A manufacturer of optical and medical parts needs a walk-through cleanroom air shower between its gowning room and its production room. People, and carts of up to 300 kg, go in at one end, are blown free of loose dust by jets of filtered air, and leave at the other. At most one end may be unlocked at a time, and neither during the blow. Anyone inside or at either end must be able to stop the air and get out, also in a power cut.

The unit stands indoors at 10 to 35 °C and is wiped with 70% isopropanol. Walls may be built against its sides, so all service is done from inside. It arrives in pieces through an ordinary doorway. The site stocks H14 filter panels to EN 1822, 610 x 610 x 70 mm, and the unit must take them. The site also lays ramps or a pit to suit the floor height.

| Item | Target or limit |
|---|---|
| Yearly volume | 100 |
| Outside, with handles and fittings | 2700 wide, 2400 deep, 2400 high at most |
| Every delivered section | passes a doorway 914 x 2134 mm |
| Clear way, doors open | at least 1300 wide, 1900 high |
| Door sweep into either room | 1000 mm at most |
| Floor above site floor | 70 mm at most |
| Cart | 300 kg on four castors |
| Air jets | at least 20 m/s; each aimable by 25° every way |
| Force to open a door | 50 N at most |
| Locked door | holds a 300 N pull at its handle |
| Mass | 900 kg at most |
| Supply | 400 V three-phase, fused at 10 A |
| Works cost | 15,000 euros at most |

---

**What has to go through the doorway**

The doorway settles the layout before the air does. I split the unit into bases, side cabinets, roof cases and door frames. A cabinet is 380 deep, 1000 long and 2092 high, so it goes through upright with 42 mm left, which takes flat skates. The clear way sets that height: with cabinets and doors 50 lower, the lock magnet would hang 1855 above the floor, 45 too low. Two cabinets stand on each side, with a 1640 passage between them. That makes 2400 wide and 2000 deep over the bodies.

Blowers and filters over the ceiling are the obvious alternative. With the ceiling at 2060, the 2400 limit leaves 340. A blower on end with its motor takes 317 and the filter 70, which is 47 too much before there is any plenum. Set side by side they would fit, but filters would then be changed overhead, and the return air would still need ducts down the sides. The side cabinets have to exist anyway, so everything goes into them.

One large blower would mean air ducts across the roof, broken at every delivery joint. Four small loops each keep their ducts inside one cabinet, which can be leak-tested before it leaves.

**Air, from the jet backwards**

I aim for 25 m/s, a quarter above the minimum. Each cabinet has six nozzles of 30 mm bore: 0.000707 m² x 25 x 3600 = 64 m³/h each, or 382 per blower. The jets need 0.5 x 1.2 x 25² = 375 Pa. I allow 250 Pa for a spent H14 filter and 155 for prefilter, hose and box, which makes 780 Pa. A 180 mm forward-curved wheel at 2800 rpm has a tip speed of 26.4 m/s. I estimate 200 W at the shaft and fit a 370 W motor of IEC frame 71, directly coupled. The blower weighs about 13 kg and stands on four rubber mounts of 25 N/mm. They give 14 Hz, well below the running speed of 47 Hz.

Air enters a low grille and a prefilter, passes the blower, and rises through a hose into a box behind the H14 panel. It then comes forward through the filter into the nozzle plenum. The box holds dirty air at a higher pressure than the clean plenum around it, so any leaking seam bypasses the filter. I therefore make the box from uncoated DC01, because zinc boils in a seam weld and leaves pores. It is welded on the bench, soap-tested, primed, and later sealed inside with a polyurethane bead. The filter's 5 mm gasket is squeezed to 3.6 by two clamp bars.

Each nozzle is a 122 mm ball in a pressed socket, held by a soft sponge ring. Its neck meets the edge of the steel cup behind it at 30° of tilt.

**Skins, floor and price**

The cost aim decides the skins. All-stainless cabinets would wipe down well but cost more in every large sheet. I use galvanised DX51D, mostly 1.52 and 1.21 thick, powder coated. Stainless is kept for the floor sheet, nozzles and fittings. At 100 units a year, laser cutting and a press brake need no dedicated tools, so sheet parts get plain folds and relieved corners, and the lower deck gets tabs that set its height for welding.

The inner wall of each cabinet is a set of folded pans: cover, nozzle panel, grille and two side strips. All come off toward the chamber, and all need a tool, because they guard the wheel and live parts. Changing a main filter means taking off two strips, the nozzle panel and two clamp bars.

The floor must stay low and light. Six-millimetre steel plate over 3.06 m² would weigh 144 kg. A 22 mm aluminium honeycomb panel under 0.91 stainless sheet weighs about 44. It lies on 38.1 square tube, so the tread is 61 above the site floor. A castor carries about 750 N. Midway between joists 410 apart that is 750 x 410 / 4 = 76,900 N·mm. Spread over 250 mm of panel with 1 mm skins 21 apart, the skin stress is 15 MPa.

**Doors that sweep less than a metre**

A single leaf with 1300 clear would sweep more than 1300 into the room. Two leaves of 790, opening outward, reach 829 from the face. The right leaf is for everyday use. Two flush bolts free the left one for carts.

Frames, stiles and rails are 6063 extrusions, mostly with 2 mm walls. The frame profile alone runs to about 1.1 km a year, which pays for a die and puts stop, lip and packing room into one section. The threshold is flat on top, so wheels cross no stop, and a rubber sweep on each leaf seals against it. Hinge screws go into a stainless bar inside the hollow section. The closer's screws go into a tapped aluminium plate inside the top rail, and a tapped bar in the frame head carries lock and closer arms.

The lock is a 2700 N electromagnet, because it lets go when power fails. A 300 N pull at the outer edge of the handle, 761 from the hinge, puts 300 x 761 / 636 = 360 N on it. Three stop buttons, one at each end and one inside, lie in series in the feed of magnets and blower contactor. They work whatever the controller does. Reed contacts on all four leaves must read shut before the blow starts.

Motors, closers, magnets, hinges, filters, switchgear, lamps and hose are bought. At this volume their own development could not be repaid.

**Putting it together**

Bases are levelled first. Cabinets arrive with blower, hose and filter fitted, and are bolted down and to each other. Roof cases go between them. The door frames are bonded at their corners, packed square and screwed in, and the joints are sealed. Then come locks and wiring. Wiring that crosses a section joint has a plug there, so sections part without loosening a terminal. Inner panels follow, then at each end the left leaf and the right one, and last the roof lids.

**Check against the brief**

- Outside: met. 2400 wide, 2120 deep over the handles, 2155 high over the cable gland.
- Doorway: met. Cabinets pass upright, 2092 high; on edge, bases and roof cases stand 1000 high and frames 1660.
- Clear width: met, 1437 between the closer bodies with both leaves at 100°.
- Clear height: met. The lock magnet hangs lowest. From the ceiling at 2060 go 3 for packing, 41 for the magnet's spacer, 50 for the magnet and 61 for the floor, which leaves 1905, or 1903 with the thickest packing. It is 1927 under the closer arms and 1959 under the frame.
- Door sweep: met, 829.
- Floor height: met, 61.
- Cart: to be tested. The sum above covers a castor in the middle of the panel; the panel's free edge behind the threshold, and the threshold itself, are still to be loaded.
- Jets: speed to be tested with a spent filter; aiming met, 30°.
- Opening force: not shown. I expect 20 to 40 N, but EN 1154 allows a size 3 closer 47 N m on opening, which is 62 N at 761 from the hinge. The closer must be ordered for less than 38 N m, then tested.
- Locked door: to be tested. The magnet has ample margin; the handles' screws in the 2 mm stiles, and the flush bolts that hold the left leaf, are still to be pulled.
- Mass: to be weighed. My first estimate was 720 kg, but the parts as drawn add up to roughly 840.
- Supply: met. Four motors at 0.95 A and 0.5 A for controls make 4.3 A.
- Interlock and stops: to be tested on each unit.
- Filters: met. A 610 panel passes the 614 opening, and the clamp screws take depths of 66 to 78.
- Isopropanol: missed. It crazes acrylic under stress, so diffusers and signal plates must change to PETG.
- Room at 35 °C: to be tested, since the air keeps the motors' heat.
- Cost: not costed. Painted sheet, brake folding, shared extrusions and bought units serve it.

Three weak spots stay open. There is no door coordinator: the left closer is set faster, but if the right leaf is shut first, the left stays ajar and the user must start again. Each door set must get a coordinator. A power cut or a stop frees both ends, which puts escape before cleanliness but breaks the rule of one unlocked end; the buyer has yet to be asked about it. The air only recirculates, so the shower brings no fresh air.

Another need is missed, that all service is done from inside: the lock's plug and the roof wiring are reached from above, under the roof lids. Both roof cases must get screwed hatches in the ceiling; their places between lamps and ribs, and their seals, are still to be worked out.

The hatches, the coordinators and the PETG parts aren't in the model that follows, and they hold up its release.

design.py (build123d, millimetres) builds the pieces and their assembly, and ends with product, the parts list, where each made piece names the folder of its shop programs. Its other words: bodies: what moves as one, the first standing still; joins: how the copies of a body hold; joints: a tree, each at 0 in the pose drawn; stops: copies that meet at the end of a range; loops: pins that close a linkage; order: each copy with the way it comes from, and how far; show: about six seconds of the product at work; carries: the load of its use; yearly: how many are made in a year; spec: the ratings, loads, sizes and flows of such a product; drives: what moves each axis; tools: tool points with their payload; harnesses: wires and cables with their ends, holds and runs, cut to length. Part 1 of 5:

FILE: design.py
"""Double-door cleanroom air shower: two bases, four side cabinets, two roof cases and two door sets."""

import math

from build123d import *


# Stock
THIN, LIGHT, SHEET, STOUT, PLATE = 0.91, 1.21, 1.52, 1.9, 2.66
TUBE, TUBE_WALL = 38.1, 1.6
CLEAR = {3: 3.4, 4: 4.5, 5: 5.5, 6: 6.6, 8: 9, 10: 11}
TAPPING_PILOT, TAPPING_CLEAR = 3.3, 4.6  # ISO 7049 ST4.2
BUTTON_HOLE, KEY_NOTCH = 22.3, (3.2, 24.1)  # IEC 60947-5-1 hole, and its notch for a switch that is turned
CLINCH_HOLE, STANDOFF_HOLE, STUD_D = {6: 8.7}, {3: 4.2, 4: 7.1, 5: 7.1}, 6  # self-clinching nuts, standoffs and studs
M5_CORE, M5_PITCH, M6_CORE = 4.2, 0.8, 5  # ISO 261
CORNER_R = 4  # of plates and openings
EDGE_BREAK = 0.3  # of cut edges that a hand meets
BUSH_D, BUSH_PITCH = 22, 1.5  # threaded bush of the 22 mm lamps and switches
PLAY = 0.1  # between the parts of a bought unit

# Body
WIDTH, DEPTH, HEIGHT = 2400, 2000, 2130
MODULE = DEPTH / 2
CABINET = 380
PASSAGE = WIDTH - 2 * CABINET
FLOOR, CEILING = TUBE + STOUT, 2060  # FLOOR is that of the cabinets; CEILING leaves 1905 clear under the lock magnets

# Base
JOISTS, WELD_VENT = 5, 4
BASE_BOLTS = [(s * (MODULE - TUBE) / 2, v) for s in (-1, 1) for v in (90, 290)]
RIVET_NUT_D = 11
LUG, LUG_T, LUG_R, ANCHOR_HOLE = 64, 4.76, 8, 12  # M10 floor anchor
ANCHOR_AT, ANCHOR_ACCESS = (200, CABINET - TUBE - LUG / 2), 32
FLOOR_CORE, FLOOR_JOINT, FLOOR_SCREW_INSET = 22, 3, 12
TREAD = TUBE + FLOOR_CORE + THIN  # the chamber's floor lies level with the thresholds
SEALANT_DEPTH, SEALANT_BEAD = 6, 3

# Cabinet: x runs along the wall, y from the chamber outward, z from the ground
WALL_TOP = HEIGHT - LIGHT
WALL_H, WALL_MID = WALL_TOP - FLOOR, (WALL_TOP + FLOOR) / 2
RETURN, LIP = 58, 22
LONG_R = 3  # inside radius of the long folds
OPENING = MODULE - 2 * RETURN
OPENING_LOW, OPENING_HIGH = 110, 1988
STANDOFF_L, FLANGE_STANDOFF_L = 25, 5
SEAT, SEAT_W = LIGHT + STANDOFF_L - SHEET, 30  # the recessed flanges that the panels sit on
WALL_SEAT_W, WALL_SEAT_L = 14, 1740  # the flange of a wall that a side strip sits on
PARTITION_X, BAY_HALF = 345, 307
SEAM_LOW, SEAM_HIGH = 662, 1780
LOWER_DECK, UPPER_DECK = SEAM_LOW + SEAT_W, SEAM_HIGH - SEAT_W
DECK_TAB, DECK_TAB_YS, DECK_TAB_PLAY = 30, (100, 300), 0.2  # tabs set the height of the lower deck
HATCH, HATCH_PITCH = (300, 400, 30), 450  # windows between the cable bays of two cabinets
JOINT_BOLTS = [(v, z) for v in (90, 290) for z in (-HATCH_PITCH, HATCH_PITCH)]
CABLE_HOLE, CABLE_Y, MAINS_Z, LOW_VOLT_Z = 40, 190, 2080, 2020  # mains and 24 V have ways of their own
CABLE_BORE, BAY_PLUG_X, ROOF_PLUG_X, ROOF_PLUG_Y, ROOF_PLUG_H = 32, 422, 630, 330, 13  # the plugs at the joints pass the grommets
MAINS_WAY, LOW_VOLT_WAY = -65, 65  # the same through headers and roof
DROP_Y, DROP_ZS = 250, (1910, 1410, 960, 510)  # ties of a motor cable
TIE_MOUNT, TIE_MOUNT_H = 25, 5
MOTOR_CABLE_HOLE, MOTOR_CABLE_Z, MOTOR_SOCKET, MOTOR_SOCKET_D = 16, 348, 146, 18
ROOF_BOLT_XS, ROOF_BOLT_Z = (-400, 0, 400), 2095
CABLE_BAY = (PARTITION_X, MODULE / 2 - SHEET)
LIFTING_X, BRIDGE_W, BRIDGE_H = sum(CABLE_BAY) / 2, 40, 20
GLAND_HOLE = 16.3  # M16 cable gland
ISOLATOR_AT, DRIVER_WINDOW = (85, 1850), (90, 90, 10)  # a window in the partition faces the isolator's terminal screws
GLAND_AT, EARTH_AT = (455, ISOLATOR_AT[0]), (170, 1790)
ROOF_EARTH_AT, COVER_EARTH_AT, WELD_STUD_FOOT = (260, -150), (-100, 1930), 12

# Inner panels
GAP, SCREW_INSET = 3, 14.5
PANEL_EDGE = SEAT + SHEET - FLANGE_STANDOFF_L
STRIP_EDGE, STRIP_STEP = PANEL_EDGE - LIGHT, 655
PANEL_W = 630
STRIP_W = (OPENING - PANEL_W) / 2 - 2 * GAP
STRIP_X = (PANEL_W + STRIP_W) / 2 + GAP
STRIP_SPAN = (OPENING_LOW + GAP, OPENING_HIGH - GAP)
GRILLE_SPAN = (OPENING_LOW + GAP / 2, SEAM_LOW - GAP / 2)
NOZZLE_SPAN = (SEAM_LOW + GAP / 2, SEAM_HIGH - GAP / 2)
COVER_SPAN = (SEAM_HIGH + GAP / 2, OPENING_HIGH - GAP / 2)
GRILLE_SCREW_X, GRILLE_FLOAT = 280, 3  # slots let the hung grille stand this much high or low
FLANGE_W, FLANGE_SCREW_X, FLANGE_PITCH = 24, 330, 336  # the panels are screwed on behind the side strips
NOZZLE_SCREW_ZS = [sum(NOZZLE_SPAN) / 2 + (k - 1.5) * FLANGE_PITCH for k in range(4)]
COVER_SCREW_Z = sum(COVER_SPAN) / 2
FLANGE_SCREW_ZS, FLANGE_HOLE = [*NOZZLE_SCREW_ZS, COVER_SCREW_Z], 6.6
PANEL_PIN_D, PANEL_PIN_L, PANEL_PIN_Z = 5, 20, 1760  # a nozzle panel hangs on two pins while its screws are out
HANGER_NECK, HANGER_HEAD = (3.6, STANDOFF_L, 26.6), (6, 26.6, 28)  # a grille drops into the necks of two hangers
HANGER_DROP = (FLANGE_HOLE - HANGER_NECK[0]) / 2
STIFFENER = (20, 20, 560)
SLOT, SLOT_PITCH, SLOT_COUNT = (82, 10), (95, 20), (6, 23)
TAPE_W, TAPE_T, TAPE_OVER = 12, 5, 8
TAPE_SPAN = (SEAM_LOW - 1, OPENING_HIGH - 1)
FIN_T, FIN_FOOT, FIN_NIP = 0.7, (6, 14), 0.25  # a trailing rubber fin closes the seam round a side strip, and drags with about 3 N
JACK_NECK, JACK_L, JACK_HEAD = (3.5, 6), 16, (12, 3)  # the necked screws of a strip
KEYHOLE, KEYHOLE_ENTRY, KEYHOLE_DROP = 3.8, 5.2, 3

# Nozzles
NOZZLE_PITCH, NOZZLE_TOP = 380, 1605
NOZZLES = [(s * NOZZLE_PITCH / 2, NOZZLE_TOP - row * NOZZLE_PITCH) for row in range(3) for s in (-1, 1)]
NOZZLE_FLANGE, NOZZLE_BORE, NOZZLE_TILT = 150, 30, 30
SOCKET_H, SOCKET_R, SOCKET_MOUTH = 3, 1.9, 112.3
SOCKET_TABS, SOCKET_TAB_W, SOCKET_TAB_LAP = 4, 8, 7
NOZZLE_HOLE, TAB_SLOT, TAB_SLOT_AT = 124, (2.2, 8.6), 74.2  # the tabs pass slots in the panel and notches in the ring
BALL_R, BALL_SUNK, BALL_MOUTH = 61, 22, 25  # the mouth's latitude is also the funnel's slope
SPOUT_RIM, SPOUT_TIP, SPOUT_FOOT, SPOUT_SLOPE, SPOUT_RADII = 109.6, 34, 30, 40, (2, 4)
BALL_NECK_R, BALL_INLET, BALL_BACK = 39, 62, 54
SEAL_R, SEAL_CORD, SEAL_BACK = 60, 5, 19.5  # soft sponge ring; squeezed by 28%, it holds the ball with about 1 N m
RING_D, RING_BORE, RING_RADII, RING_NIP = 123, 116.5, (3.6, 2), 0.4  # the ball's neck stops on the edge of the bore

# Filters
FILTER, FILTER_DEPTH, FILTER_LIP = 610, 70, 17  # EN 1822 panel
FILTER_Z, FILTER_SEAT, BOX_BACK = 1335, 225, CABINET - LIGHT  # the box lies on the outer skin
FILTER_GASKET, FILTER_SQUEEZE = 5, 1.4
MESH_CELLS, MESH_PITCH, MESH_WIRE = 23, 25, 1
FILTER_FRONT = FILTER_SEAT - FILTER_GASKET + FILTER_SQUEEZE - FILTER_DEPTH
BOX_SPAN = (FILTER_SEAT + SHEET, BOX_BACK - THIN)
BOX_HALF, HOPPER_TOP, HOPPER_HALF, HOPPER_NECK, BOX_RIMS = 300, -345, 70, 30, (3, 6)
SEAT_RIB, RIB_SNIPE, SEAT_RIB_Z = (40, 15), 8, (FILTER_LIP - FILTER) / 2  # behind the lower run of the gasket
BOX_BEAD = 4  # sealant in the seams of the box
GUIDE_L, GUIDE_PLAY, LEDGE, FLARE, FLARE_ANGLE = 500, 2.5, (60, 25, 400), 14, 30
CLAMP_X, CLAMP_Z, CLAMP_W, CLAMP_H = 295, 315, 30, 16
CLAMP_POST_D, CLAMP_POST_L, CLAMP_POST_EDGE = 12.7, 68, 0.5  # short of the bars, so the screws take up filters 66 to 78 deep
CLAMP_TAPPED, CLAMP_DRILLED = 18, 21
PREFILTER_W, PREFILTER_H, PREFILTER_T, PREFILTER_LIP, PREFILTER_WALL = 622, 495, 22, 20, 1  # panel filter of nominal size 25 x 20 x 1 inch
PREFILTER_BED = 1  # its soft edge beds on the standoffs
INTAKE_HALF, INTAKE_TOP = 297, 612  # the flanges lap the prefilter by 10 or more all round

# Blower: x runs outward, y up, z along the shaft from the motor's flange
BLOWER_Y, BLOWER_Z = 195, 260
SCROLL_W, SCROLL_RIM, OUTLET_TOP = 102, 8, 170
SCROLL_OUT, SCROLL_DOWN, SCROLL_IN, SCROLL_UP, TONGUE = 158, 143, 127, 104, 52
SCROLL_RADII = (148, 133, 110, 10)
SCROLL_END = SCROLL_W + 2 * PLATE
OUTLET_X, OUTLET_PLATE = (SCROLL_OUT + TONGUE) / 2, (126, 120)
DUCT_D, DUCT_WALL, SPIGOT, SLEEVE_LAP, SLEEVE_WALL = 101.6, 1.6, 50, 35, 1.2
DUCT_Y = BLOWER_Y + OUTLET_X
SLEEVE_LOW = BLOWER_Z + OUTLET_TOP + SHEET + SPIGOT - SLEEVE_LAP
SLEEVE_HIGH = LOWER_DECK - SHEET - SPIGOT + SLEEVE_LAP
MOUNT_D, MOUNT_H, MOUNT_X = 20, 25, 108  # 13 kg on four of 25 N/mm bounce at 14 Hz, and pass a tenth of the unbalance
FOOT_DROP = BLOWER_Z - FLOOR - MOUNT_H
MOTOR_FOOT, INLET_FOOT, FOOT_INSET = 170, 50, 20
MOUNTS = [(s * MOUNT_X, z) for s in (-1, 1) for z in (PLATE - MOTOR_FOOT + FOOT_INSET, SCROLL_END - PLATE + INLET_FOOT - FOOT_INSET)]
MOTOR_SPIGOT, MOTOR_PCD, SHAFT_D, SHAFT_L, KEY, KEY_L = 70, 85, 14, 30, 5, 22  # IEC 60072 frame 71 B14
KEY_SEAT, SHAFT_TAPPED, FLANGE_TAPPED = 3, 13, 12
MOTOR_FLANGE, MOTOR_SHIELD, MOTOR_BODY, MOTOR_COWL = (105, -12, 0), -22, (124, -148), (140, -196, -210)  # diameter, then places along the shaft
MOTOR_FINS, MOTOR_FIN, MOTOR_FIN_SPAN, MOTOR_BOX = 24, (10, 2.5), (-144, -26), ((-42, 42), (55, 108), (-124, -40))
COWL_SLOTS, COWL_SLOT_AT, COWL_SLOT, MOTOR_SPIGOT_H, MOTOR_RECESS = 16, 37, (30, 6, 4), 2.5, 54
JOURNAL, ROTOR, ROTOR_PLAY = (17, -150, 0), (61, -120, -40), 0.6
WHEEL_D, WHEEL_EYE, WHEEL_W, WHEEL_AT, BLADES = 180, 134, 74, 10, 24
BLADE_CENTRE, BLADE_R, BLADE_ARC, BLADE_TAB = (76, 10), 15, (230, 325), (260, 295)
TAB_HEAD, TAB_SPREAD, TAB_PLAY = 0.6, 0.5, 0.12  # the play is on each side of a tab
HUB_PILOT, HUB_FLANGE, HUB_BOSS, HUB_L, HUB_EDGE, KEYWAY = 24, 56, 28, 31, 0.5, 2.3
HUB_RIVETS, RIVET_GRIP, RIVET_HOLE = 21, 5, 4.1
INLET_HOLE, INLET_THROAT, INLET_FLANGE, INLET_BELL, INLET_SCREWS = 186, 128, 220, 12, 101
INLET_EYE, INLET_LIP_R = 126, 2.5
GUARD_RINGS, GUARD_PITCH, GUARD_SLOT, GUARD_SPOKES, GUARD_SPOKE = 7, 10, 8, 6, 4  # ISO 13857 slot
INLET_REACH = SCROLL_END - WHEEL_AT - WHEEL_W - 2 * LIGHT - 3

# Roof
ROOF_H = HEIGHT - LIGHT - CEILING
ROOF_LIP, RIB_X = 24, 200
ROOF_JOINT_XS = (-600, 600)
LID_PITCH, LID_INSET, LID_TAPE_T, LID_GAP = 650, 14, 3, 2
LID_SCREWS = [(x, s * (MODULE / 2 - LID_INSET)) for x in (-LID_PITCH, 0, LID_PITCH) for s in (-1, 1)] + [(s * (PASSAGE / 2 - LID_INSET), 0) for s in (-1, 1)]
LAMP_X, LAMP_W, LAMP_L, DIFFUSER_T = 405, 160, 620, 5
LAMP_OPENING, DIFFUSER_HOLE = (128, 596), 5.2
LEAD_HOLE, LEAD_BORE, LEAD_ROOM = 8, 6, 10.5  # grommets of the door leads
LEAD_PLUG, LEAD_TIE = (110, 12), -200  # where the door leads plug into the roof loom
LAMP_SCREWS = [(s * 71, y) for s in (-1, 1) for y in (-200, 200)]
HOUSING_H, LAMP_TERMINAL, LAMP_LEAD = 30, 248, 285

# Door set: x runs across, y from the machine's face inward, z from the ground
FRAME_LIP, FRAME_PROUD, FRAME_W, FRAME_DEPTH = 10, 10, 21, 60
PROFILE_WALL, PROFILE_R = 2, 0.5
SHIM, SILL_SHIM, PACKER_HOLE, JAMB_PACKER_L = 3, 5, 12, 1850  # room behind the frame's lip; packers up to 2 thinner or thicker square the frame
SILL_BACK, SILL_WEBS, SILL_TOP = TUBE + SILL_SHIM - FLOOR, (23, 34), 4
SILL_FIXINGS, SILL_FIXING_Y, SUNK_HEAD = (-690, -230, 230, 690), sum(SILL_WEBS) / 2, 8.4  # ISO 7050 ST4.2
CLEAT_LEG, CLEAT_T, CLEAT_W = 56, 13.6, 29
BAR_H, BAR_T, BAR_L, BAR_R, BAR_TAPPED, BAR_DRILLED = 31.75, 15.875, 1460, 0.8, 17, 21  # tapped bar in the head
BAR_DROP, BAR_Y = SHIM + PROFILE_WALL + BAR_H / 2, FRAME_DEPTH - PROFILE_WALL - BAR_T / 2
HEAD_FIXINGS, HEAD_BOLT_HOLE = (-700, -450, -215, 215, 450, 700), 9  # the inner two stand by the roof ribs
LEAF_T, LEAF_GAP = 45, 6
DOOR_SEAL_W, DOOR_SEAL_T, DOOR_SEAL_ROOM, DOOR_SEAL_R = 10, 5, 4, 0.3
DOOR_SEAL_FOOT, DOOR_SEAL_BEAD, DOOR_SEAL_LIP = 1.3, 3, 2
LEAF_IN = LEAF_T - FRAME_PROUD
LEAF_Y = LEAF_IN - LEAF_T / 2
STOP_W, STOP_Y = 40, LEAF_IN + DOOR_SEAL_ROOM
DOOR_H, DOOR_MID = CEILING - FLOOR, (CEILING + FLOOR) / 2
UPRIGHT_SEAL_L, CROSS_SEAL_L = DOOR_H - FRAME_W - STOP_W + DOOR_SEAL_W, PASSAGE - 2 * STOP_W
SWEEP_H, SWEEP_T, SWEEP_NIP, SWEEP_SPAN = 25, 1.5, 0.3, (LEAF_GAP / 2, CROSS_SEAL_L / 2 - 1)
LEAF_EDGE = PASSAGE / 2 - FRAME_W - LEAF_GAP
LEAF_H = DOOR_H - 2 * (FRAME_W + LEAF_GAP)
LEAF_LOW, LEAF_HIGH = DOOR_MID - LEAF_H / 2, DOOR_MID + LEAF_H / 2
HINGE_STILE, MEETING_STILE, RAIL_H, ASTRAGAL = 56, 70, 124, 28
PANE_IN, PANE_OUT = LEAF_GAP / 2 + MEETING_STILE, LEAF_EDGE - HINGE_STILE
RAIL_L, RAIL_X = PANE_OUT - PANE_IN, (PANE_OUT + PANE_IN) / 2
HANDLE_Z = 1063
RAIL_ZS = (LEAF_LOW + RAIL_H / 2, HANDLE_Z, LEAF_HIGH - RAIL_H / 2)
PANEL_SIGHT, WINDOW_SIGHT = (b - a - RAIL_H for a, b in zip(RAIL_ZS, RAIL_ZS[1:]))
PANEL_Z, WINDOW_Z = ((a + b) / 2 for a, b in zip(RAIL_ZS, RAIL_ZS[1:]))
PANE_T, GROOVE_W, GROOVE, PANE_BITE = 5, 12, 14, 10
GLAZING_WALL, GLAZING_GRIP, GLAZING_FIN, GLAZING_FINS, GLAZING_NIP = 2, 0.1, 1, (0, 6), 0.5
PORTS, PORT_ACCESS = [(14.25, 35), (-14.25, -35)], 9  # screw ports of the rails
FIXING_Y, JAMB_FIXINGS, ACCESS_D = 48, (-875, 0, 875), 10
HINGE_ZS, HINGE_L, KNUCKLE_D, HINGE_PIN = (245, 1181, 1728, 1844), 114, 16, 8
HINGE_X, HINGE_Y = LEAF_EDGE + LEAF_GAP / 2, -19
HINGE_LEAF, HINGE_SCREWS, KNUCKLE_GAP = 2.5, (-42, 0, 42), 0.15
HINGE_HOLE = 4.8  # ISO 273 coarse, for the twelve screws along a backing plate
BACKING_W, BACKING_T, BACKING_SPAN = 19.05, 4, (180 - DOOR_MID, 1910 - DOOR_MID)
HANDLE_X, HANDLE_PITCH = 38, 100
HANDLE_SLEEVE, PUSH_PLATE = 8, (60, 122)
PULL_FROM, PULL_TO, PULL_H, PULL_PROUD = 35, 141, 152, 50
PULL_WALL, PULL_WING, PULL_R = 5, 15, 1.5
PULL_FOOT, PULL_HEEL, PULL_SCREW_X, PULL_WEB = 9, 15, 52, 66  # the foot spans the stile from the astragal to its edge
LOOP_TAPPED, LOOP_DRILLED = 11, 14
LOOP_D, LOOP_PROUD, LOOP_R = 9.525, 42, 16
BOLT_X, BOLT_THROW, BOLT_BODY, BOLT_W, BOLT_SCREWS = 12, 20, 100, 14, (132, 152)
MORTISE_W, MORTISE_L, MORTISE_R = BOLT_W + 0.4, BOLT_BODY + BOLT_THROW + 4, 3.5
BOLT_D, BOLT_SLOT, BOLT_SPAN, BOLT_LEAD, BOLT_BACK, BOLT_FACE = 8, (9, 15), (-74, 19), 1.5, 8, (19, 162)
SLIDER_W, SLIDER_SPAN, SLIDER_HOLLOW = 10, (-72, -52), 12
BOW_Z, BOW_R, BOW_ARC, BOW_W, BOW_T, BOW_NIP = -28, 48, 36, 5, 0.5, 0.4  # friction spring of a flush bolt
BOW_CENTRE = (BOLT_D / 2 - BOW_NIP + BOW_T + BOW_R, BOW_Z)
REED_X, REED_D, REED_L = 100, 10, 15
HEAD_PLUG_X, HEAD_PLUG_D = -70, 16

# Lock and closer
SOFFIT = CEILING - STOP_W
MAGNET_X, MAGNET_L, MAGNET_H, MAGNET_T = 172, 250, 50, 27
MAGNET_SCREWS, SPACER_SCREWS, MAGNET_LEAD = (-105, 105), (-70, 0, 70), -85
SPACER_T, SPACER_H = 15.875, 41.275
SPACER_TAPPED, SPACER_DRILLED = 14, 18
ARMATURE_X, ARMATURE_Z, ARMATURE_T, ARMATURE_PAD, ARMATURE_PINS = 160, 1992, 12, 2, (-70, 70)
ARMATURE_L, ARMATURE_H, ARMATURE_NUT_HOLE, MAGNET_SINK = 185, 38, 12.5, 9.5
MAGNET_Y = LEAF_IN + ARMATURE_PAD + ARMATURE_T
MAGNET_BOLT_Y, MAGNET_TOP = FRAME_DEPTH + SPACER_T / 2, CEILING - SHIM - SPACER_H
PINION, SHOE, CLOSER_Z = (592, 62), (612, 120), 1947
MAIN_ARM, FOREARM, ARM_T, FOREARM_W, ARM_PIN = 230, 250, 8, 16, 8
ARM_Z, FOREARM_Z = 1988, 2006
CLOSER_FOOT, CLOSER_WEB, CLOSER_BARREL, CLOSER_BOSS = (186, 6, 56), (150, 30), (20, 156), (21, 62)
PINION_SHAFT, PINION_GEAR = (12, CLOSER_Z - ARM_Z, ARM_Z - CLOSER_Z), (18, -10, 10)
VALVE_D, VALVE_H, VALVE_PITCH = 8, 5, 18  # the closer's sweep, latch and backcheck valves
ARM_W, ARM_BOSS, ARM_PIN_HEAD = 20, 14, (12, 2)
SHOE_SPAN, SHOE_T, SHOE_BOSS, SHOE_STUD, SHOE_STUD_AT = (-78, 38), 8, (28, ARM_T + PLAY, 22), 16, 70
FOREARM_ROOT_W, FOREARM_ROOT_L, PIVOT_D, PIVOT_L = 28, 90, 12, 20  # 300 N on the handle of the open leaf give 180 MPa at the stud
CLOSER_SCREWS = [(x, z) for x in (-85, 85) for z in (-21, 21)]
SHOE_SCREWS = (-62, 22)
CLOSER_PLATE = (200, 9.525, 88.9)  # tapped bar in the top rail
CLOSER_PLATE_Z = LEAF_HIGH - RAIL_H + PROFILE_WALL + CLOSER_PLATE[2] / 2
DOOR_SWING = 100

# Controls
SIGNAL_Y, SIGNAL_Z, SIGNAL_PLATE, PILOT_PITCH = 210, 1545, (146, 86, 5), 43
STOP_Z, STOP_TRAVEL, STOP_LEGEND, LEGEND_T = 1442, 5, 60, 1
MUSHROOM_D, MUSHROOM_NECK, MUSHROOM_R, MUSHROOM_ZS = 40, 26, 3, (20, 25, 34, 36)
BEZEL_D, BEZEL_H, BEZEL_EDGE, KEY_BEZEL_D, STOP_COLLAR_H = 29, 4, 0.5, 26, 14
LENS_D, LENS_H, LENS_SEAT = 20, 7, 1
STOP_STEM, STOP_PLUNGER = (14, 4, MUSHROOM_ZS[0]), (18, 4, 8)  # diameter, then heights
KEY_PLUG, KEY_COLLAR, KNOB_SPINDLE, KNOB_COLLAR = (14, -7, 5), (16, -7, -4), (8, -26, 13), (16, 1, 5)
KNOB_SKIRT, KNOB_GRIP, PADLOCK_HOLE = (48, 12.2, 16), (44, 13, 18), 7
CONTACT_D, BUSH_L, DIAL, DIAL_BUSH_L = 20, 20, (66, 6, 58, 12), 14
DISPLAY, DISPLAY_CUT, CONTROL_Z = (170, 50), (162, 43), 1870
PILOT_BACK, STOP_BACK, DISPLAY_BACK, ROCKER_BACK, KEY_BACK = 45, 48, 26, 24, 42
ROCKER_X, ROCKER_CUT, KEY_SWITCH_X = 135, (22, 30), 187
ISOLATOR, ISOLATOR_ENTRY, ENTRY_BACK = (70, 64, 58), 44, 28
ISOLATOR_SCREWS, ISOLATOR_TAPPED = [(-26, -26), (26, 26)], 11
POST_X, POST_Y, POST_W = 268, 200, 30
TIE_BAR, TIE_SLOT, TIE_PITCH, TIE_SLOTS = (558, 90), (12, 5), 20, (25, 4)
GEAR_PLATE, GEAR_Z = (570, 142), 1884
GEAR_SCREWS = [(s * POST_X, z) for s in (-1, 1) for z in (-55, 55)]
DIN_L, DIN_Z, DIN_SCREWS = 500, 18, (-242, 242)
TRUNK_L, TRUNK_W, TRUNK_H, TRUNK_WALL, TRUNK_Z, TRUNK_SCREWS = 500, 25, 80, 1.5, -58, (-200, 200)
FINGERS, FINGER_GAP, FINGER_ROOT = 25, 10, 12
BOARD, BOARD_R, BOARD_HOLE, BOARD_STANDOFF = (200, 110, 1.6), 3, 3.2, 10
BOARD_HOLES = [(x, y) for x in (-94, 0, 94) for y in (-49, 49)]
PLUG_PITCH, PLUG_ROW = 3.81, BOARD[1] / 2 - 8
PLUG_PLACES = {"J1": (80, PLUG_ROW), "J2": (-72, PLUG_ROW), "J3": (-28, PLUG_ROW), "J4": (37, PLUG_ROW), "J5": (70, -44)}
FUSES, FUSE_PEG = {"+24V": (87, 24), "ENTRY_24V": (5, 24), "EXIT_24V": (17, 24)}, 2.7  # the net that each feeds


def at_x(x):
    """Sketch plane with axes y, z."""
    return Plane.YZ.offset(x)


def at_y(y):
    """Sketch plane with axes x, z; it faces -y."""
    return Plane.XZ.offset(-y)


def at_z(z):
    """Sketch plane with axes x, y."""
    return Plane.XY.offset(z)


def middle(span):
    return (span[0] + span[1]) / 2


def length(span):
    return span[1] - span[0]


def screw_rows(span):
    """Heights of the two rows of screws of an inner panel."""
    return span[0] + SCREW_INSET, span[1] - SCREW_INSET


def pole_xs(w, poles):
    """Places of a row of terminals across a switch."""
    return [w * ((k + 0.5) / poles - 0.5) for k in range(poles)]


def polar(radius, degrees, centre=(0, 0)):
    return centre[0] + radius * math.cos(math.radians(degrees)), centre[1] + radius * math.sin(math.radians(degrees))


def heading(start, end):
    return math.degrees(math.atan2(end[1] - start[1], end[0] - start[0]))


def elbow(swing):
    """Where the closer's two arms meet when the leaf stands open by so many degrees."""
    hinge = (HINGE_X, HINGE_Y)
    pinion = polar(math.dist(hinge, PINION), heading(hinge, PINION) + swing, hinge)
    reach = math.dist(pinion, SHOE)
    spread = math.degrees(math.acos((MAIN_ARM**2 + reach**2 - FOREARM**2) / (2 * MAIN_ARM * reach)))
    return polar(MAIN_ARM, heading(pinion, SHOE) + spread, pinion)


def folded(points, t, radii=None):
    """Section of a folded sheet. The points lie on one face with the metal to their left; inside radii are t unless given."""
    near = [Vector(p) for p in points]
    normals = [Vector(a.Y - b.Y, b.X - a.X).normalized() for a, b in zip(near, near[1:])]
    corners = list(zip(normals, normals[1:]))
    far = [near[0] + normals[0] * t, *(p + (a + b) * (t / (1 + a.dot(b))) for p, (a, b) in zip(near[1:], corners)), near[-1] + normals[-1] * t]
    bends = [(r, a.cross(b).Z > 0) for r, (a, b) in zip(radii or [t] * len(corners), corners)]
    with BuildSketch() as section:
        with BuildLine():
            FilletPolyline(*near, radius=[r + t * left for r, left in bends])
            FilletPolyline(*far, radius=[r + t * (not left) for r, left in bends])
            Line(near[0], far[0])
            Line(near[-1], far[-1])
        make_face()
    face = section.face()
    return face if face.normal_at().Z > 0 else -face


def outline(*points):
    """A closed polygon as a face that looks up."""
    face = Face(Wire.make_polygon(points))
    return face if face.normal_at().Z > 0 else -face


def arc_strip(centre, radius, t, arc):
    """Section of a rolled strip between two angles."""
    with BuildSketch() as section:
        with BuildLine():
            inner = CenterArc(centre, radius, arc[0], length(arc))
            outer = CenterArc(centre, radius + t, arc[0], length(arc))
            Line(inner @ 0, outer @ 0)
            Line(inner @ 1, outer @ 1)
        make_face()
    face = section.face()
    return face if face.normal_at().Z > 0 else -face


def prism(plane, section, amount, both=False, mode=Mode.ADD):
    """Extrudes a section from a plane into the part being built."""
    extrude(plane * section, amount=amount, dir=plane.z_dir, both=both, mode=mode)


def holes(plane, points, d, reach=4):
    """Round holes that run so far to each side of a plane."""
    with BuildSketch(plane) as sketch:
        with Locations(*points):
            Circle(d / 2)
    extrude(sketch.sketch, amount=reach, both=True, mode=Mode.SUBTRACT)


def bosses(plane, points, d, amount, mode=Mode.ADD):
    """Round bosses, or blind bores, from a plane."""
    with BuildSketch(plane) as sketch:
        with Locations(*points):
            Circle(d / 2)
    extrude(sketch.sketch, amount=amount, mode=mode)


def block(xs, ys, zs, mode=Mode.ADD):
    """A block between two values on each axis."""
    with Locations((middle(xs), middle(ys), middle(zs))):
        Box(abs(length(xs)), abs(length(ys)), abs(length(zs)), mode=mode)


def notch(xs, ys, zs):
    block(xs, ys, zs, Mode.SUBTRACT)


def turned(*profile, mode=Mode.ADD):
    """Revolves a profile of (radius, height) about z."""
    revolve(Plane.XZ * outline(*profile), Axis.Z, mode=mode)


def rounds(*steps, play=0):
    """Cylinders on the z axis, each a diameter and the heights between which it runs; with play, the room that they take."""
    for d, low, high in steps:
        bosses(at_z(low - play), [(0, 0)], d + play, high - low + 2 * play, Mode.SUBTRACT if play else Mode.ADD)


def about(centre, size):
    return centre - size / 2, centre + size / 2


def border(w, h, band):
    """A rectangular ring with these outer sizes."""
    with BuildSketch() as ring:
        Rectangle(w, h)
        Rectangle(w - 2 * band, h - 2 * band, mode=Mode.SUBTRACT)
    return ring.sketch


def pan(w, h, depth, t, flange=None, side_r=None):
    """A tray with its face on y = 0 and four edges folded toward +y, relieved at the corners; inside radii are t, unless the sides have their own.

    With a flange, given by its width and the y of its back, the two sides turn outward."""
    side_r = side_r or t
    for plane, across, along, r, crossing_r, turned_out in ((Plane.XY, w, h, side_r, t, flange), (Plane.ZY, h, w, t, side_r, None)):
        half, root = across / 2, side_r + 2 * t
        prism(plane, folded([(-half, root), (-half, 0), (half, 0), (half, root)], t, [r, r]), along / 2 - (crossing_r + 1.5 * t), both=True)
        for s in (-1, 1):
            if turned_out:
                reach, back = turned_out
                edge = folded([(s * half, root), (s * half, back - t), (s * (half + reach), back - t)][::s], t)
            else:
                edge = outline((s * half, root), (s * half, depth), (s * (half - t), depth), (s * (half - t), root))
            prism(plane, edge, along / 2 - t - 0.3, both=True)


def break_edges(builder, *ends):
    """Chamfers the edges of a part's lowest (0) or highest (-1) face."""
    chamfer([edge for end in ends for edge in builder.faces().sort_by(Axis.Z)[end].edges()], EDGE_BREAK)


def mitre(inner_length, reach=100):
    """Cuts both ends of a bar along z at 45 degrees; it has the given length at x = 0 and shortens toward +x."""
    half = inner_length / 2
    prism(Plane.XZ, outline((-reach, -half - reach), (reach, -half + reach), (reach, half - reach), (-reach, half + reach)), reach, both=True, mode=Mode.INTERSECT)


# Base


def square_tube(tube_length):
    with BuildSketch() as section:
        RectangleRounded(TUBE, TUBE, 2 * TUBE_WALL)
        RectangleRounded(TUBE - 2 * TUBE_WALL, TUBE - 2 * TUBE_WALL, TUBE_WALL, mode=Mode.SUBTRACT)
    extrude(section.sketch, amount=tube_length / 2, both=True)


def make_base_beam():
    with BuildPart() as beam:
        square_tube(WIDTH)
        mitre(WIDTH - TUBE)
        holes(at_y(TUBE / 2), [(0, math.copysign(PASSAGE / 2 + v, u)) for u, v in BASE_BOLTS], RIVET_NUT_D)
        holes(at_y(TUBE / 2), [(SILL_FIXING_Y - TUBE / 2, z) for z in SILL_FIXINGS], TAPPING_PILOT)
    return beam.part


def make_base_side():
    with BuildPart() as side:
        square_tube(MODULE)
        mitre(MODULE - TUBE)
        holes(at_x(TUBE / 2), [(0, 0)], WELD_VENT)
    return side.part


def make_base_joist():
    """Its weld vent also takes the screw that earths the floor."""
    with BuildPart() as joist:
        square_tube(MODULE - 2 * TUBE)
        holes(at_y(TUBE / 2), [(-FLOOR_SCREW_INSET, 0)], TAPPING_PILOT)
    return joist.part


def make_anchor_lug():
    with BuildPart() as lug:
        with BuildSketch():
            Rectangle(LUG, LUG)
            Circle(ANCHOR_HOLE / 2, mode=Mode.SUBTRACT)
        extrude(amount=LUG_T)
        fillet(lug.edges().filter_by(Axis.Z).group_by(Axis.Y)[0], LUG_R)
    return lug.part


def floor_outline():
    """A module's floor, from behind the threshold to the middle of the chamber."""
    run = (FRAME_DEPTH + FLOOR_JOINT - MODULE / 2, (MODULE - FLOOR_JOINT) / 2)
    with BuildSketch() as floor:
        with Locations((0, middle(run))):
            Rectangle(PASSAGE - 2 * FLOOR_JOINT, length(run))
    return floor.sketch


def floor_layer(t):
    with BuildPart() as layer:
        extrude(floor_outline(), amount=t)
        holes(Plane.XY, [(PASSAGE / 2 - FLOOR_SCREW_INSET, 0)], TAPPING_CLEAR, t)
    return layer.part


def make_floor_sheet():
    return floor_layer(THIN)


def make_floor_core():
    """A castor with 750 N between two joists gives 15 MPa in its skins and 1.6 MPa on its cells, which bear 4."""
    return floor_layer(FLOOR_CORE)


def make_joint_sealant():
    """Silicone round the floors, up and across the joint of the modules, along the edges of the ceiling and round the door frames."""
    half, run, bead, rise = PASSAGE / 2, DEPTH - 2 * FRAME_DEPTH, SEALANT_BEAD, (TREAD - SEALANT_DEPTH, CEILING)
    with BuildPart() as sealant:
        block(about(0, PASSAGE), about(0, run), (TREAD - SEALANT_DEPTH, TREAD))
        for module in MODULES:
            prism(Plane(module), floor_outline(), TREAD, mode=Mode.SUBTRACT)
        prism(Plane.YZ, outline((-bead, CEILING), (bead, CEILING), (0, CEILING + bead)), half, both=True)
        for s in (-1, 1):
            prism(at_z(rise[0]), outline((s * half, -bead), (s * half, bead), (s * (half + bead), 0)), length(rise))
            prism(Plane.XZ, outline((s * half, CEILING), (s * (half - bead), CEILING), (s * half, CEILING - bead)), run / 2, both=True)
            prism(at_y(s * run / 2), Pos(0, middle(rise)) * border(PASSAGE, length(rise), SHIM), s * bead)
    return sealant.part


# Cabinet


def wall_channel():
    """The lipped channel that forms each end of a cabinet; the inner lip turns out into a seat for the side strip."""
    line = [(RETURN, CABINET - LIP), (RETURN, CABINET), (0, CABINET), (0, 0), (RETURN, 0), (RETURN, SEAT), (RETURN + WALL_SEAT_W, SEAT)]
    prism(Plane.XY, folded(line, SHEET, [LONG_R] * 5), WALL_H / 2, both=True)
    for s in (-1, 1):
        notch((RETURN / 2, 2 * RETURN), (STRIP_EDGE, 2 * SEAT), (s * WALL_SEAT_L / 2, s * WALL_H / 2))


def jamb_pilots(way):
    """They are drilled through the jamb once the frame stands square."""
    holes(at_y(0), [(FIXING_Y, way * (DOOR_MID + z - WALL_MID)) for z in JAMB_FIXINGS], TAPPING_PILOT)


def make_end_wall():
    with BuildPart() as wall:
        wall_channel()
        jamb_pilots(-1)
    return wall.part


def make_mains_wall():
    y, z = ISOLATOR_AT[0], WALL_MID - ISOLATOR_AT[1]
    with BuildPart() as wall:
        add(make_end_wall())
        holes(at_x(0), [(y, z)], BUTTON_HOLE)
        holes(at_x(0), [(y + u, z - v) for u, v in ISOLATOR_SCREWS], CLEAR[4])
    return wall.part


def make_signal_wall():
    with BuildPart() as wall:
        wall_channel()
        jamb_pilots(1)
        holes(at_x(0), [(SIGNAL_Y, STOP_Z - WALL_MID), *[(y, SIGNAL_Z - WALL_MID) for y in about(SIGNAL_Y, PILOT_PITCH)]], BUTTON_HOLE)
    return wall.part


def make_joint_wall():
    with BuildPart() as wall:
        wall_channel()
        holes(at_x(0), JOINT_BOLTS, CLEAR[8])
        holes(at_x(0), [(CABLE_Y, s * (z - WALL_MID)) for s in (-1, 1) for z in (MAINS_Z, LOW_VOLT_Z)], CABLE_HOLE)
        with BuildSketch(Plane.YZ):
            with Locations((CABINET / 2, 0)):
                with GridLocations(0, HATCH_PITCH, 1, 4):
                    RectangleRounded(*HATCH)
        extrude(amount=SHEET, mode=Mode.SUBTRACT)
    return wall.part


def make_outer_skin():
    half = OPENING / 2
    with BuildPart() as skin:
        prism(Plane.XY, folded([(half, -LIP), (half, 0), (-half, 0), (-half, -LIP)], LIGHT, [LONG_R] * 2), WALL_H / 2, both=True)
    return skin.part


def cabinet_plate(t):
    with BuildSketch() as plate:
        with Locations((0, CABINET / 2)):
            RectangleRounded(MODULE, CABINET, LONG_R + SHEET)
    extrude(plate.sketch, amount=t)


def make_cabinet_top():
    with BuildPart() as top:
        cabinet_plate(LIGHT)
        break_edges(top, -1)
        holes(Plane.XY, [(s * LIFTING_X, CABINET / 2) for s in (-1, 1)], CLEAR[10])
    return top.part


def make_mains_top():
    with BuildPart() as top:
        add(make_cabinet_top())
        holes(Plane.XY, [GLAND_AT], GLAND_HOLE)
    return top.part


def make_lifting_bridge():
    """A channel across the cable bay; it leads an eye bolt's pull into the partition and the end wall."""
    half = BRIDGE_W / 2
    with BuildPart() as bridge:
        prism(Plane.YZ, folded([(half, -BRIDGE_H), (half, 0), (-half, 0), (-half, -BRIDGE_H)], PLATE), length(CABLE_BAY) / 2, both=True)
        holes(Plane.XY, [(0, 0)], CLEAR[10])
    return bridge.part


def mount_places():
    """The blower's rubber mounts on the cabinet's bottom."""
    return [(z - SCROLL_END / 2, BLOWER_Y + x) for x, z in MOUNTS]


def make_cabinet_bottom():
    with BuildPart() as bottom:
        cabinet_plate(STOUT)
        break_edges(bottom, 0)
        holes(Plane.XY, BASE_BOLTS, CLEAR[8])
        holes(Plane.XY, mount_places(), STUD_D)
        holes(Plane.XY, [ANCHOR_AT], ANCHOR_ACCESS)
    return bottom.part


def standoff_holes(x, z):
    holes(at_y(SEAT), [(-x, z), (x, z)], STANDOFF_HOLE[5])


def make_cabinet_header():
    with BuildPart() as header:
        prism(Plane.YZ, folded([(0, WALL_TOP - OPENING_HIGH), (0, 0), (SEAT, 0), (SEAT, -SEAT_W)], SHEET), OPENING / 2, both=True)
        standoff_holes(STRIP_X, screw_rows(STRIP_SPAN)[1] - OPENING_HIGH)
        holes(at_y(0), [(x, ROOF_BOLT_Z - OPENING_HIGH) for x in ROOF_BOLT_XS], CLINCH_HOLE[6])
        holes(at_y(0), [(x, ROOF_BOLT_Z - OPENING_HIGH) for x in (MAINS_WAY, LOW_VOLT_WAY)], CABLE_HOLE)
    return header.part


def make_cabinet_sill():
    with BuildPart() as sill:
        prism(Plane.YZ, folded([(SEAT, SEAT_W), (SEAT, 0), (0, 0), (0, FLOOR - OPENING_LOW)], SHEET), OPENING / 2, both=True)
        standoff_holes(GRILLE_SCREW_X, screw_rows(GRILLE_SPAN)[0] - OPENING_LOW)
        standoff_holes(STRIP_X, screw_rows(STRIP_SPAN)[0] - OPENING_LOW)
    return sill.part


def plain_partition():
    back, web = CABINET - LIGHT, (PARTITION_X - SHEET, PARTITION_X)
    low, high, free = OPENING_LOW + SEAT_W, OPENING_HIGH - SEAT_W, SEAT + LONG_R + 2 * SHEET
    with BuildPart() as partition:
        prism(at_z(FLOOR), folded([(BAY_HALF, SEAT), (PARTITION_X, SEAT), (PARTITION_X, back - SHEET), (PARTITION_X + LIP, back - SHEET)], SHEET, [LONG_R] * 2), WALL_H)
        for zs in ((FLOOR, low), (high, WALL_TOP)):
            notch((0, MODULE), (0, free), zs)
        for zs in ((FLOOR, OPENING_LOW - SHEET - 0.5), (OPENING_HIGH + SHEET + 0.5, WALL_TOP)):  # tongues close the hollows of sill and header
            block(web, (SHEET, free), zs)
        for zs in ((FLOOR, low - SHEET), (high + SHEET, WALL_TOP)):
            block(web, (SEAT + SHEET, free), zs)
        block((INTAKE_HALF, BAY_HALF), (SEAT, SEAT + SHEET), (low, INTAKE_TOP - 0.5))
        for y in DECK_TAB_YS:
            notch(web, about(y, DECK_TAB + DECK_TAB_PLAY), about(LOWER_DECK - SHEET / 2, SHEET + DECK_TAB_PLAY))
        holes(at_y(SEAT), [(FLANGE_SCREW_X, z) for z in FLANGE_SCREW_ZS], STANDOFF_HOLE[5])
        holes(at_y(SEAT), [(FLANGE_SCREW_X, PANEL_PIN_Z)], PANEL_PIN_D)
        holes(at_x(PARTITION_X), [(CABLE_Y, MAINS_Z), (CABLE_Y, LOW_VOLT_Z)], CABLE_HOLE)
    return partition.part


def make_partition():
    with BuildPart() as partition:
        add(plain_partition())
        with BuildSketch(at_x(PARTITION_X)):
            with Locations(ISOLATOR_AT):
                RectangleRounded(*DRIVER_WINDOW)
        extrude(amount=-SHEET, mode=Mode.SUBTRACT)
    return partition.part


def make_cable_partition():
    with BuildPart() as partition:
        add(plain_partition())
        holes(at_x(PARTITION_X), [(BLOWER_Y, MOTOR_CABLE_Z)], MOTOR_CABLE_HOLE)
        holes(at_x(PARTITION_X), [EARTH_AT], STUD_D)
        mirror(about=Plane.YZ, mode=Mode.REPLACE)
    return partition.part


def deck(front):
    """The plenum face lies on z = 0, with the flanges turned away from it."""
    half, back, root = PARTITION_X - SHEET, CABINET - LIGHT, SEAT + SHEET + LONG_R
    with BuildPart() as plate:
        prism(Plane.YZ, folded([(back, -LIP), (back, 0), (SEAT, 0), (SEAT, -front)], SHEET), half, both=True)
        for s in (-1, 1):
            notch((s * BAY_HALF, s * half), (0, root), (-front, 0))
            block((s * (BAY_HALF + SHEET), s * (half - LONG_R)), (SEAT + SHEET, root), (-SHEET, 0))
    return plate.part


def make_upper_deck():
    return deck(2 * SEAT_W)


def make_lower_deck():
    """A flat tongue runs to the outer skin under the hopper, whose foot is welded to it all round."""
    tongue, root = 2 * (HOPPER_HALF + BOX_RIMS[1]), (BOX_BACK - 3 * SHEET, BOX_BACK)
    with BuildPart() as lower:
        add(deck(LOWER_DECK - INTAKE_TOP))
        for y in DECK_TAB_YS:
            block(about(0, 2 * PARTITION_X), about(y, DECK_TAB), (-SHEET, 0))
        notch(about(0, tongue + 2 * SHEET), root, (-LIP, 0))
        block(about(0, tongue), root, (-SHEET, 0))
        standoff_holes(GRILLE_SCREW_X, screw_rows(GRILLE_SPAN)[1] - LOWER_DECK)
        holes(Plane.XY, [(0, DUCT_Y)], DUCT_D - 2 * DUCT_WALL)
    return lower.part


def make_spigot():
    with BuildPart() as spigot:
        with BuildSketch():
            Circle(DUCT_D / 2)
            Circle(DUCT_D / 2 - DUCT_WALL, mode=Mode.SUBTRACT)
        extrude(amount=SPIGOT)
    return spigot.part


def box_line(rim=0):
    """Half the outline of the filter box and its hopper, about the filter's middle."""
    foot = LOWER_DECK - FILTER_Z
    return [(HOPPER_HALF + rim, foot), (HOPPER_HALF + rim, foot + HOPPER_NECK), (BOX_HALF + rim, HOPPER_TOP), (BOX_HALF + rim, BOX_HALF + rim)]


def box_outline(line):
    return outline(*line, *[(-x, z) for x, z in reversed(line)])


def box_plate(line, t):
    prism(at_y(0), box_outline(line), -t)


def make_box_front():
    line, guide = box_line(BOX_RIMS[0]), FILTER / 2 + SHEET + GUIDE_PLAY
    side = [polar(FLARE, FLARE_ANGLE - 90, (guide, -LIP)), (guide, -LIP), (guide, SHEET)]
    with BuildPart() as seat:
        box_plate([*line[:-1], (line[-1][0], UPPER_DECK - FILTER_Z)], SHEET)
        prism(Plane.XY, folded([*side, *[(-x, y) for x, y in reversed(side)]], SHEET), GUIDE_L / 2, both=True)
        with BuildSketch(Plane.XZ):
            RectangleRounded(FILTER - 2 * FILTER_LIP, FILTER - 2 * FILTER_LIP, CORNER_R)
        extrude(amount=-SHEET, mode=Mode.SUBTRACT)
    return seat.part


def make_box_back():
    with BuildPart() as back:
        box_plate(box_line(BOX_RIMS[1]), THIN)
    return back.part


def make_box_side():
    with BuildPart() as side:
        prism(Plane.XZ, folded([*box_line(), (0, BOX_HALF)], THIN), length(BOX_SPAN) / 2, both=True)
    return side.part


def angle_strip(a, b, strip_length):
    """A folded angle along z, with its heel at the origin and legs on x and y."""
    prism(Plane.XY, folded([(0, b), (0, 0), (a, 0)], SHEET), strip_length / 2, both=True)


def make_box_ledge():
    """The filter is set down on its flared lip, and slides home between the guides."""
    shelf, foot, run = LEDGE
    with BuildPart() as ledge:
        prism(Plane.XY, folded([(0, foot), (0, 0), (shelf, 0), polar(FLARE, FLARE_ANGLE, (shelf, 0))], SHEET), run / 2, both=True)
    return ledge.part


def make_seat_rib():
    """It backs the seat where the box opens into the hopper, and is welded to both side walls; their seams run on through its sniped corners."""
    (depth, lip), half = SEAT_RIB, BOX_HALF - THIN
    with BuildPart() as rib:
        prism(Plane.YZ, folded([(depth, -lip), (depth, 0), (0, 0)], SHEET), half, both=True)
        chamfer(rib.edges().filter_by(Axis.Z).group_by(Axis.Y)[0], RIB_SNIPE)
    return rib.part

def make_box_sealant():
    """A bead inside every seam of the box: along front and back, round the foot and across the top. The blower's pressure holds it in."""
    section, foot, clear = box_outline(box_line()), LOWER_DECK - FILTER_Z, about(0, length(BOX_SPAN) - 2 * BOX_BEAD)
    outer, inner = (offset(section, -inset, kind=Kind.INTERSECTION) for inset in (THIN, THIN + BOX_BEAD))
    with BuildPart() as sealant:
        prism(Plane.XZ, outer - inner, length(BOX_SPAN) / 2, both=True)
        block(about(0, 2 * (HOPPER_HALF - THIN)), about(0, length(BOX_SPAN)), (foot, foot + BOX_BEAD))
        notch(about(0, 2 * (HOPPER_HALF - THIN - BOX_BEAD)), clear, (foot, 0))
        for s in (-1, 1):
            notch((s * BOX_BEAD, s * BOX_HALF), clear, (foot + BOX_BEAD, BOX_HALF))
        with PolarLocations(0, 2):
            add(make_box_side(), mode=Mode.SUBTRACT)
    return sealant.part


def make_tie_bar():
    with BuildPart() as bar:
        with BuildSketch():
            RectangleRounded(*TIE_BAR, CORNER_R)
            with GridLocations(TIE_PITCH, TIE_PITCH, *TIE_SLOTS):
                Rectangle(*TIE_SLOT, mode=Mode.SUBTRACT)
        extrude(amount=SHEET)
    return bar.part


def make_plate_post():
    with BuildPart() as post:
        angle_strip(POST_W, LIP, WALL_TOP - UPPER_DECK - SHEET)
        rise = (WALL_TOP + UPPER_DECK + SHEET) / 2 - GEAR_Z
        holes(at_y(0), [(POST_W / 2, s * (z - rise)) for x, z in GEAR_SCREWS[:2] for s in (-1, 1)], TAPPING_PILOT)
    return post.part


# Inner panels: the face lies on y = 0, about its middle


def flanged_panel(span, hole_zs):
    pan(PANEL_W, length(span), PANEL_EDGE, LIGHT, (FLANGE_W, PANEL_EDGE))
    holes(at_y(PANEL_EDGE), [(s * FLANGE_SCREW_X, z - middle(span)) for s in (-1, 1) for z in hole_zs], FLANGE_HOLE)


def make_side_strip():
    """Both long edges bear: the outer on the wall's seat, the inner on the panels' flanges and, beside the grille, on the partition."""
    half, end = STRIP_W / 2, length(STRIP_SPAN) / 2 - 2 * GAP
    with BuildPart() as strip:
        pan(STRIP_W, length(STRIP_SPAN), STRIP_EDGE, LIGHT, side_r=LONG_R)
        block((half - LIGHT, half), (STRIP_EDGE, SEAT), (-end, end))
        block((-half, LIGHT - half), (STRIP_EDGE, SEAT), (-end, STRIP_STEP - middle(STRIP_SPAN)))
        with BuildSketch(at_y(0)):
            with Locations(*[(0, z - middle(STRIP_SPAN)) for z in screw_rows(STRIP_SPAN)]):
                with Locations((0, -KEYHOLE_DROP / 2)):
                    SlotCenterToCenter(KEYHOLE_DROP, KEYHOLE, rotation=90)
                with Locations((0, -KEYHOLE_DROP)):
                    Circle(KEYHOLE_ENTRY / 2)
        extrude(amount=LIGHT, both=True, mode=Mode.SUBTRACT)
    return strip.part


def make_cable_strip():
    with BuildPart() as strip:
        add(make_side_strip())
        mirror(about=Plane.YZ, mode=Mode.REPLACE)
    return strip.part


def make_stop_strip():
    """The strip by the exit carries the inside stop button."""
    with BuildPart() as strip:
        add(make_cable_strip())
        holes(at_y(0), [(0, STOP_Z - middle(STRIP_SPAN))], BUTTON_HOLE)
    return strip.part


def make_nozzle_panel():
    with BuildPart() as nozzle_panel:
        flanged_panel(NOZZLE_SPAN, [*NOZZLE_SCREW_ZS, PANEL_PIN_Z])
        with BuildSketch(Plane.XZ):
            with Locations(*[(x, z - middle(NOZZLE_SPAN)) for x, z in NOZZLES]):
                Circle(NOZZLE_HOLE / 2)
                with PolarLocations(TAB_SLOT_AT, SOCKET_TABS):
                    Rectangle(*TAB_SLOT)
        extrude(amount=-LIGHT, mode=Mode.SUBTRACT)
    return nozzle_panel.part


def make_panel_stiffener():
    with BuildPart() as stiffener:
        angle_strip(*STIFFENER)
    return stiffener.part


def make_return_grille():
    low, high = (z - middle(GRILLE_SPAN) for z in screw_rows(GRILLE_SPAN))
    with BuildPart() as grille:
        pan(PANEL_W, length(GRILLE_SPAN), PANEL_EDGE, LIGHT)
        holes(at_y(0), [(s * GRILLE_SCREW_X, high - HANGER_DROP) for s in (-1, 1)], FLANGE_HOLE)
        with BuildSketch(Plane.XZ):
            with GridLocations(*SLOT_PITCH, *SLOT_COUNT):
                SlotOverall(*SLOT)
            with Locations(*[(s * GRILLE_SCREW_X, low) for s in (-1, 1)]):
                SlotCenterToCenter(2 * GRILLE_FLOAT, CLEAR[4], rotation=90)
        extrude(amount=-LIGHT, mode=Mode.SUBTRACT)
    return grille.part


def make_bay_cover():
    with BuildPart() as cover:
        flanged_panel(COVER_SPAN, [COVER_SCREW_Z])
    return cover.part


def make_control_cover():
    z = CONTROL_Z - middle(COVER_SPAN)
    with BuildPart() as cover:
        add(make_bay_cover())
        with BuildSketch(Plane.XZ):
            with Locations((0, z)):
                Rectangle(*DISPLAY_CUT)
            with Locations((ROCKER_X, z)):
                Rectangle(*ROCKER_CUT)
            with Locations((KEY_SWITCH_X, z)):
                Circle(BUTTON_HOLE / 2)
                Rectangle(KEY_NOTCH[0], KEY_NOTCH[1] - BUTTON_HOLE / 2, align=(Align.CENTER, Align.MIN))
        extrude(amount=-LIGHT, mode=Mode.SUBTRACT)
    return cover.part


def tape_frame(w, h, band, t):
    with BuildPart() as tape:
        prism(Plane.XZ, border(w, h, band), t)
    return tape.part


def make_panel_gasket():
    """It runs round nozzle panel and cover, and under the seam between them."""
    across = PANEL_W + 2 * TAPE_OVER
    with BuildPart() as tape:
        prism(Plane.XZ, border(across, length(TAPE_SPAN), TAPE_W), TAPE_T)
        block(about(0, across), (-TAPE_T, 0), about(SEAM_HIGH - middle(TAPE_SPAN), TAPE_W))
    return tape.part


def make_strip_gasket():
    """Its foot is stuck round the strip's rim, and its fin leans toward the chamber: 4 high when free, drawn as it lies in the seam."""
    (front, back), w, h = FIN_FOOT, STRIP_W, length(STRIP_SPAN)

    def rim(y, proud):
        return at_y(y) * Face.make_rect(w + 2 * proud, h + 2 * proud)

    with BuildPart() as seal:
        loft([rim(back, FIN_T), rim(front, GAP + FIN_NIP)])
        loft([rim(back, 0), rim(front, GAP + FIN_NIP - FIN_T)], mode=Mode.SUBTRACT)
        prism(at_y(back), border(w + 2 * FIN_T, h + 2 * FIN_T, FIN_T), back - front)
    return seal.part


def make_strip_screw():
    """Its neck lies in the strip's keyhole. As it is undone, the back of its thread jacks the strip 10 out of the wall, where fingers take its rim."""
    neck_d, neck_l = JACK_NECK
    with BuildPart() as jack:
        add(screw(5, JACK_L, *JACK_HEAD))
        bosses(Plane.XY, [(0, 0)], 5, -neck_l, Mode.SUBTRACT)
        bosses(Plane.XY, [(0, 0)], neck_d, -neck_l)
    return jack.part


# Nozzle: z points into the chamber from the ball's centre


def socket_section(mouth, *tab):
    """From the tip of a tab, through its points, up the rim and across the face."""
    face = BALL_SUNK + SOCKET_H
    return folded([*tab, (NOZZLE_FLANGE / 2, face), (mouth / 2, face)], THIN, [THIN] * (len(tab) - 1) + [SOCKET_R])


def tabbed_socket(*tab):
    with BuildPart() as socket:
        revolve(Plane.XZ * socket_section(SOCKET_MOUTH, *tab), Axis.Z)
        with BuildSketch(at_z(BALL_SUNK)):
            Circle(NOZZLE_FLANGE)
            with PolarLocations(NOZZLE_FLANGE / 2, SOCKET_TABS):
                Rectangle(3 * SOCKET_TAB_LAP, SOCKET_TAB_W, mode=Mode.SUBTRACT)
        extrude(amount=-BALL_SUNK, mode=Mode.SUBTRACT)
    return socket.part


def make_nozzle_socket():
    """Its rim stands on the panel, and its tabs are folded over the ring's flange behind it; the ball turns in its mouth."""
    rim, back = NOZZLE_FLANGE / 2, BALL_SUNK - LIGHT - 2 * THIN
    return tabbed_socket((rim - SOCKET_TAB_LAP, back), (rim, back))
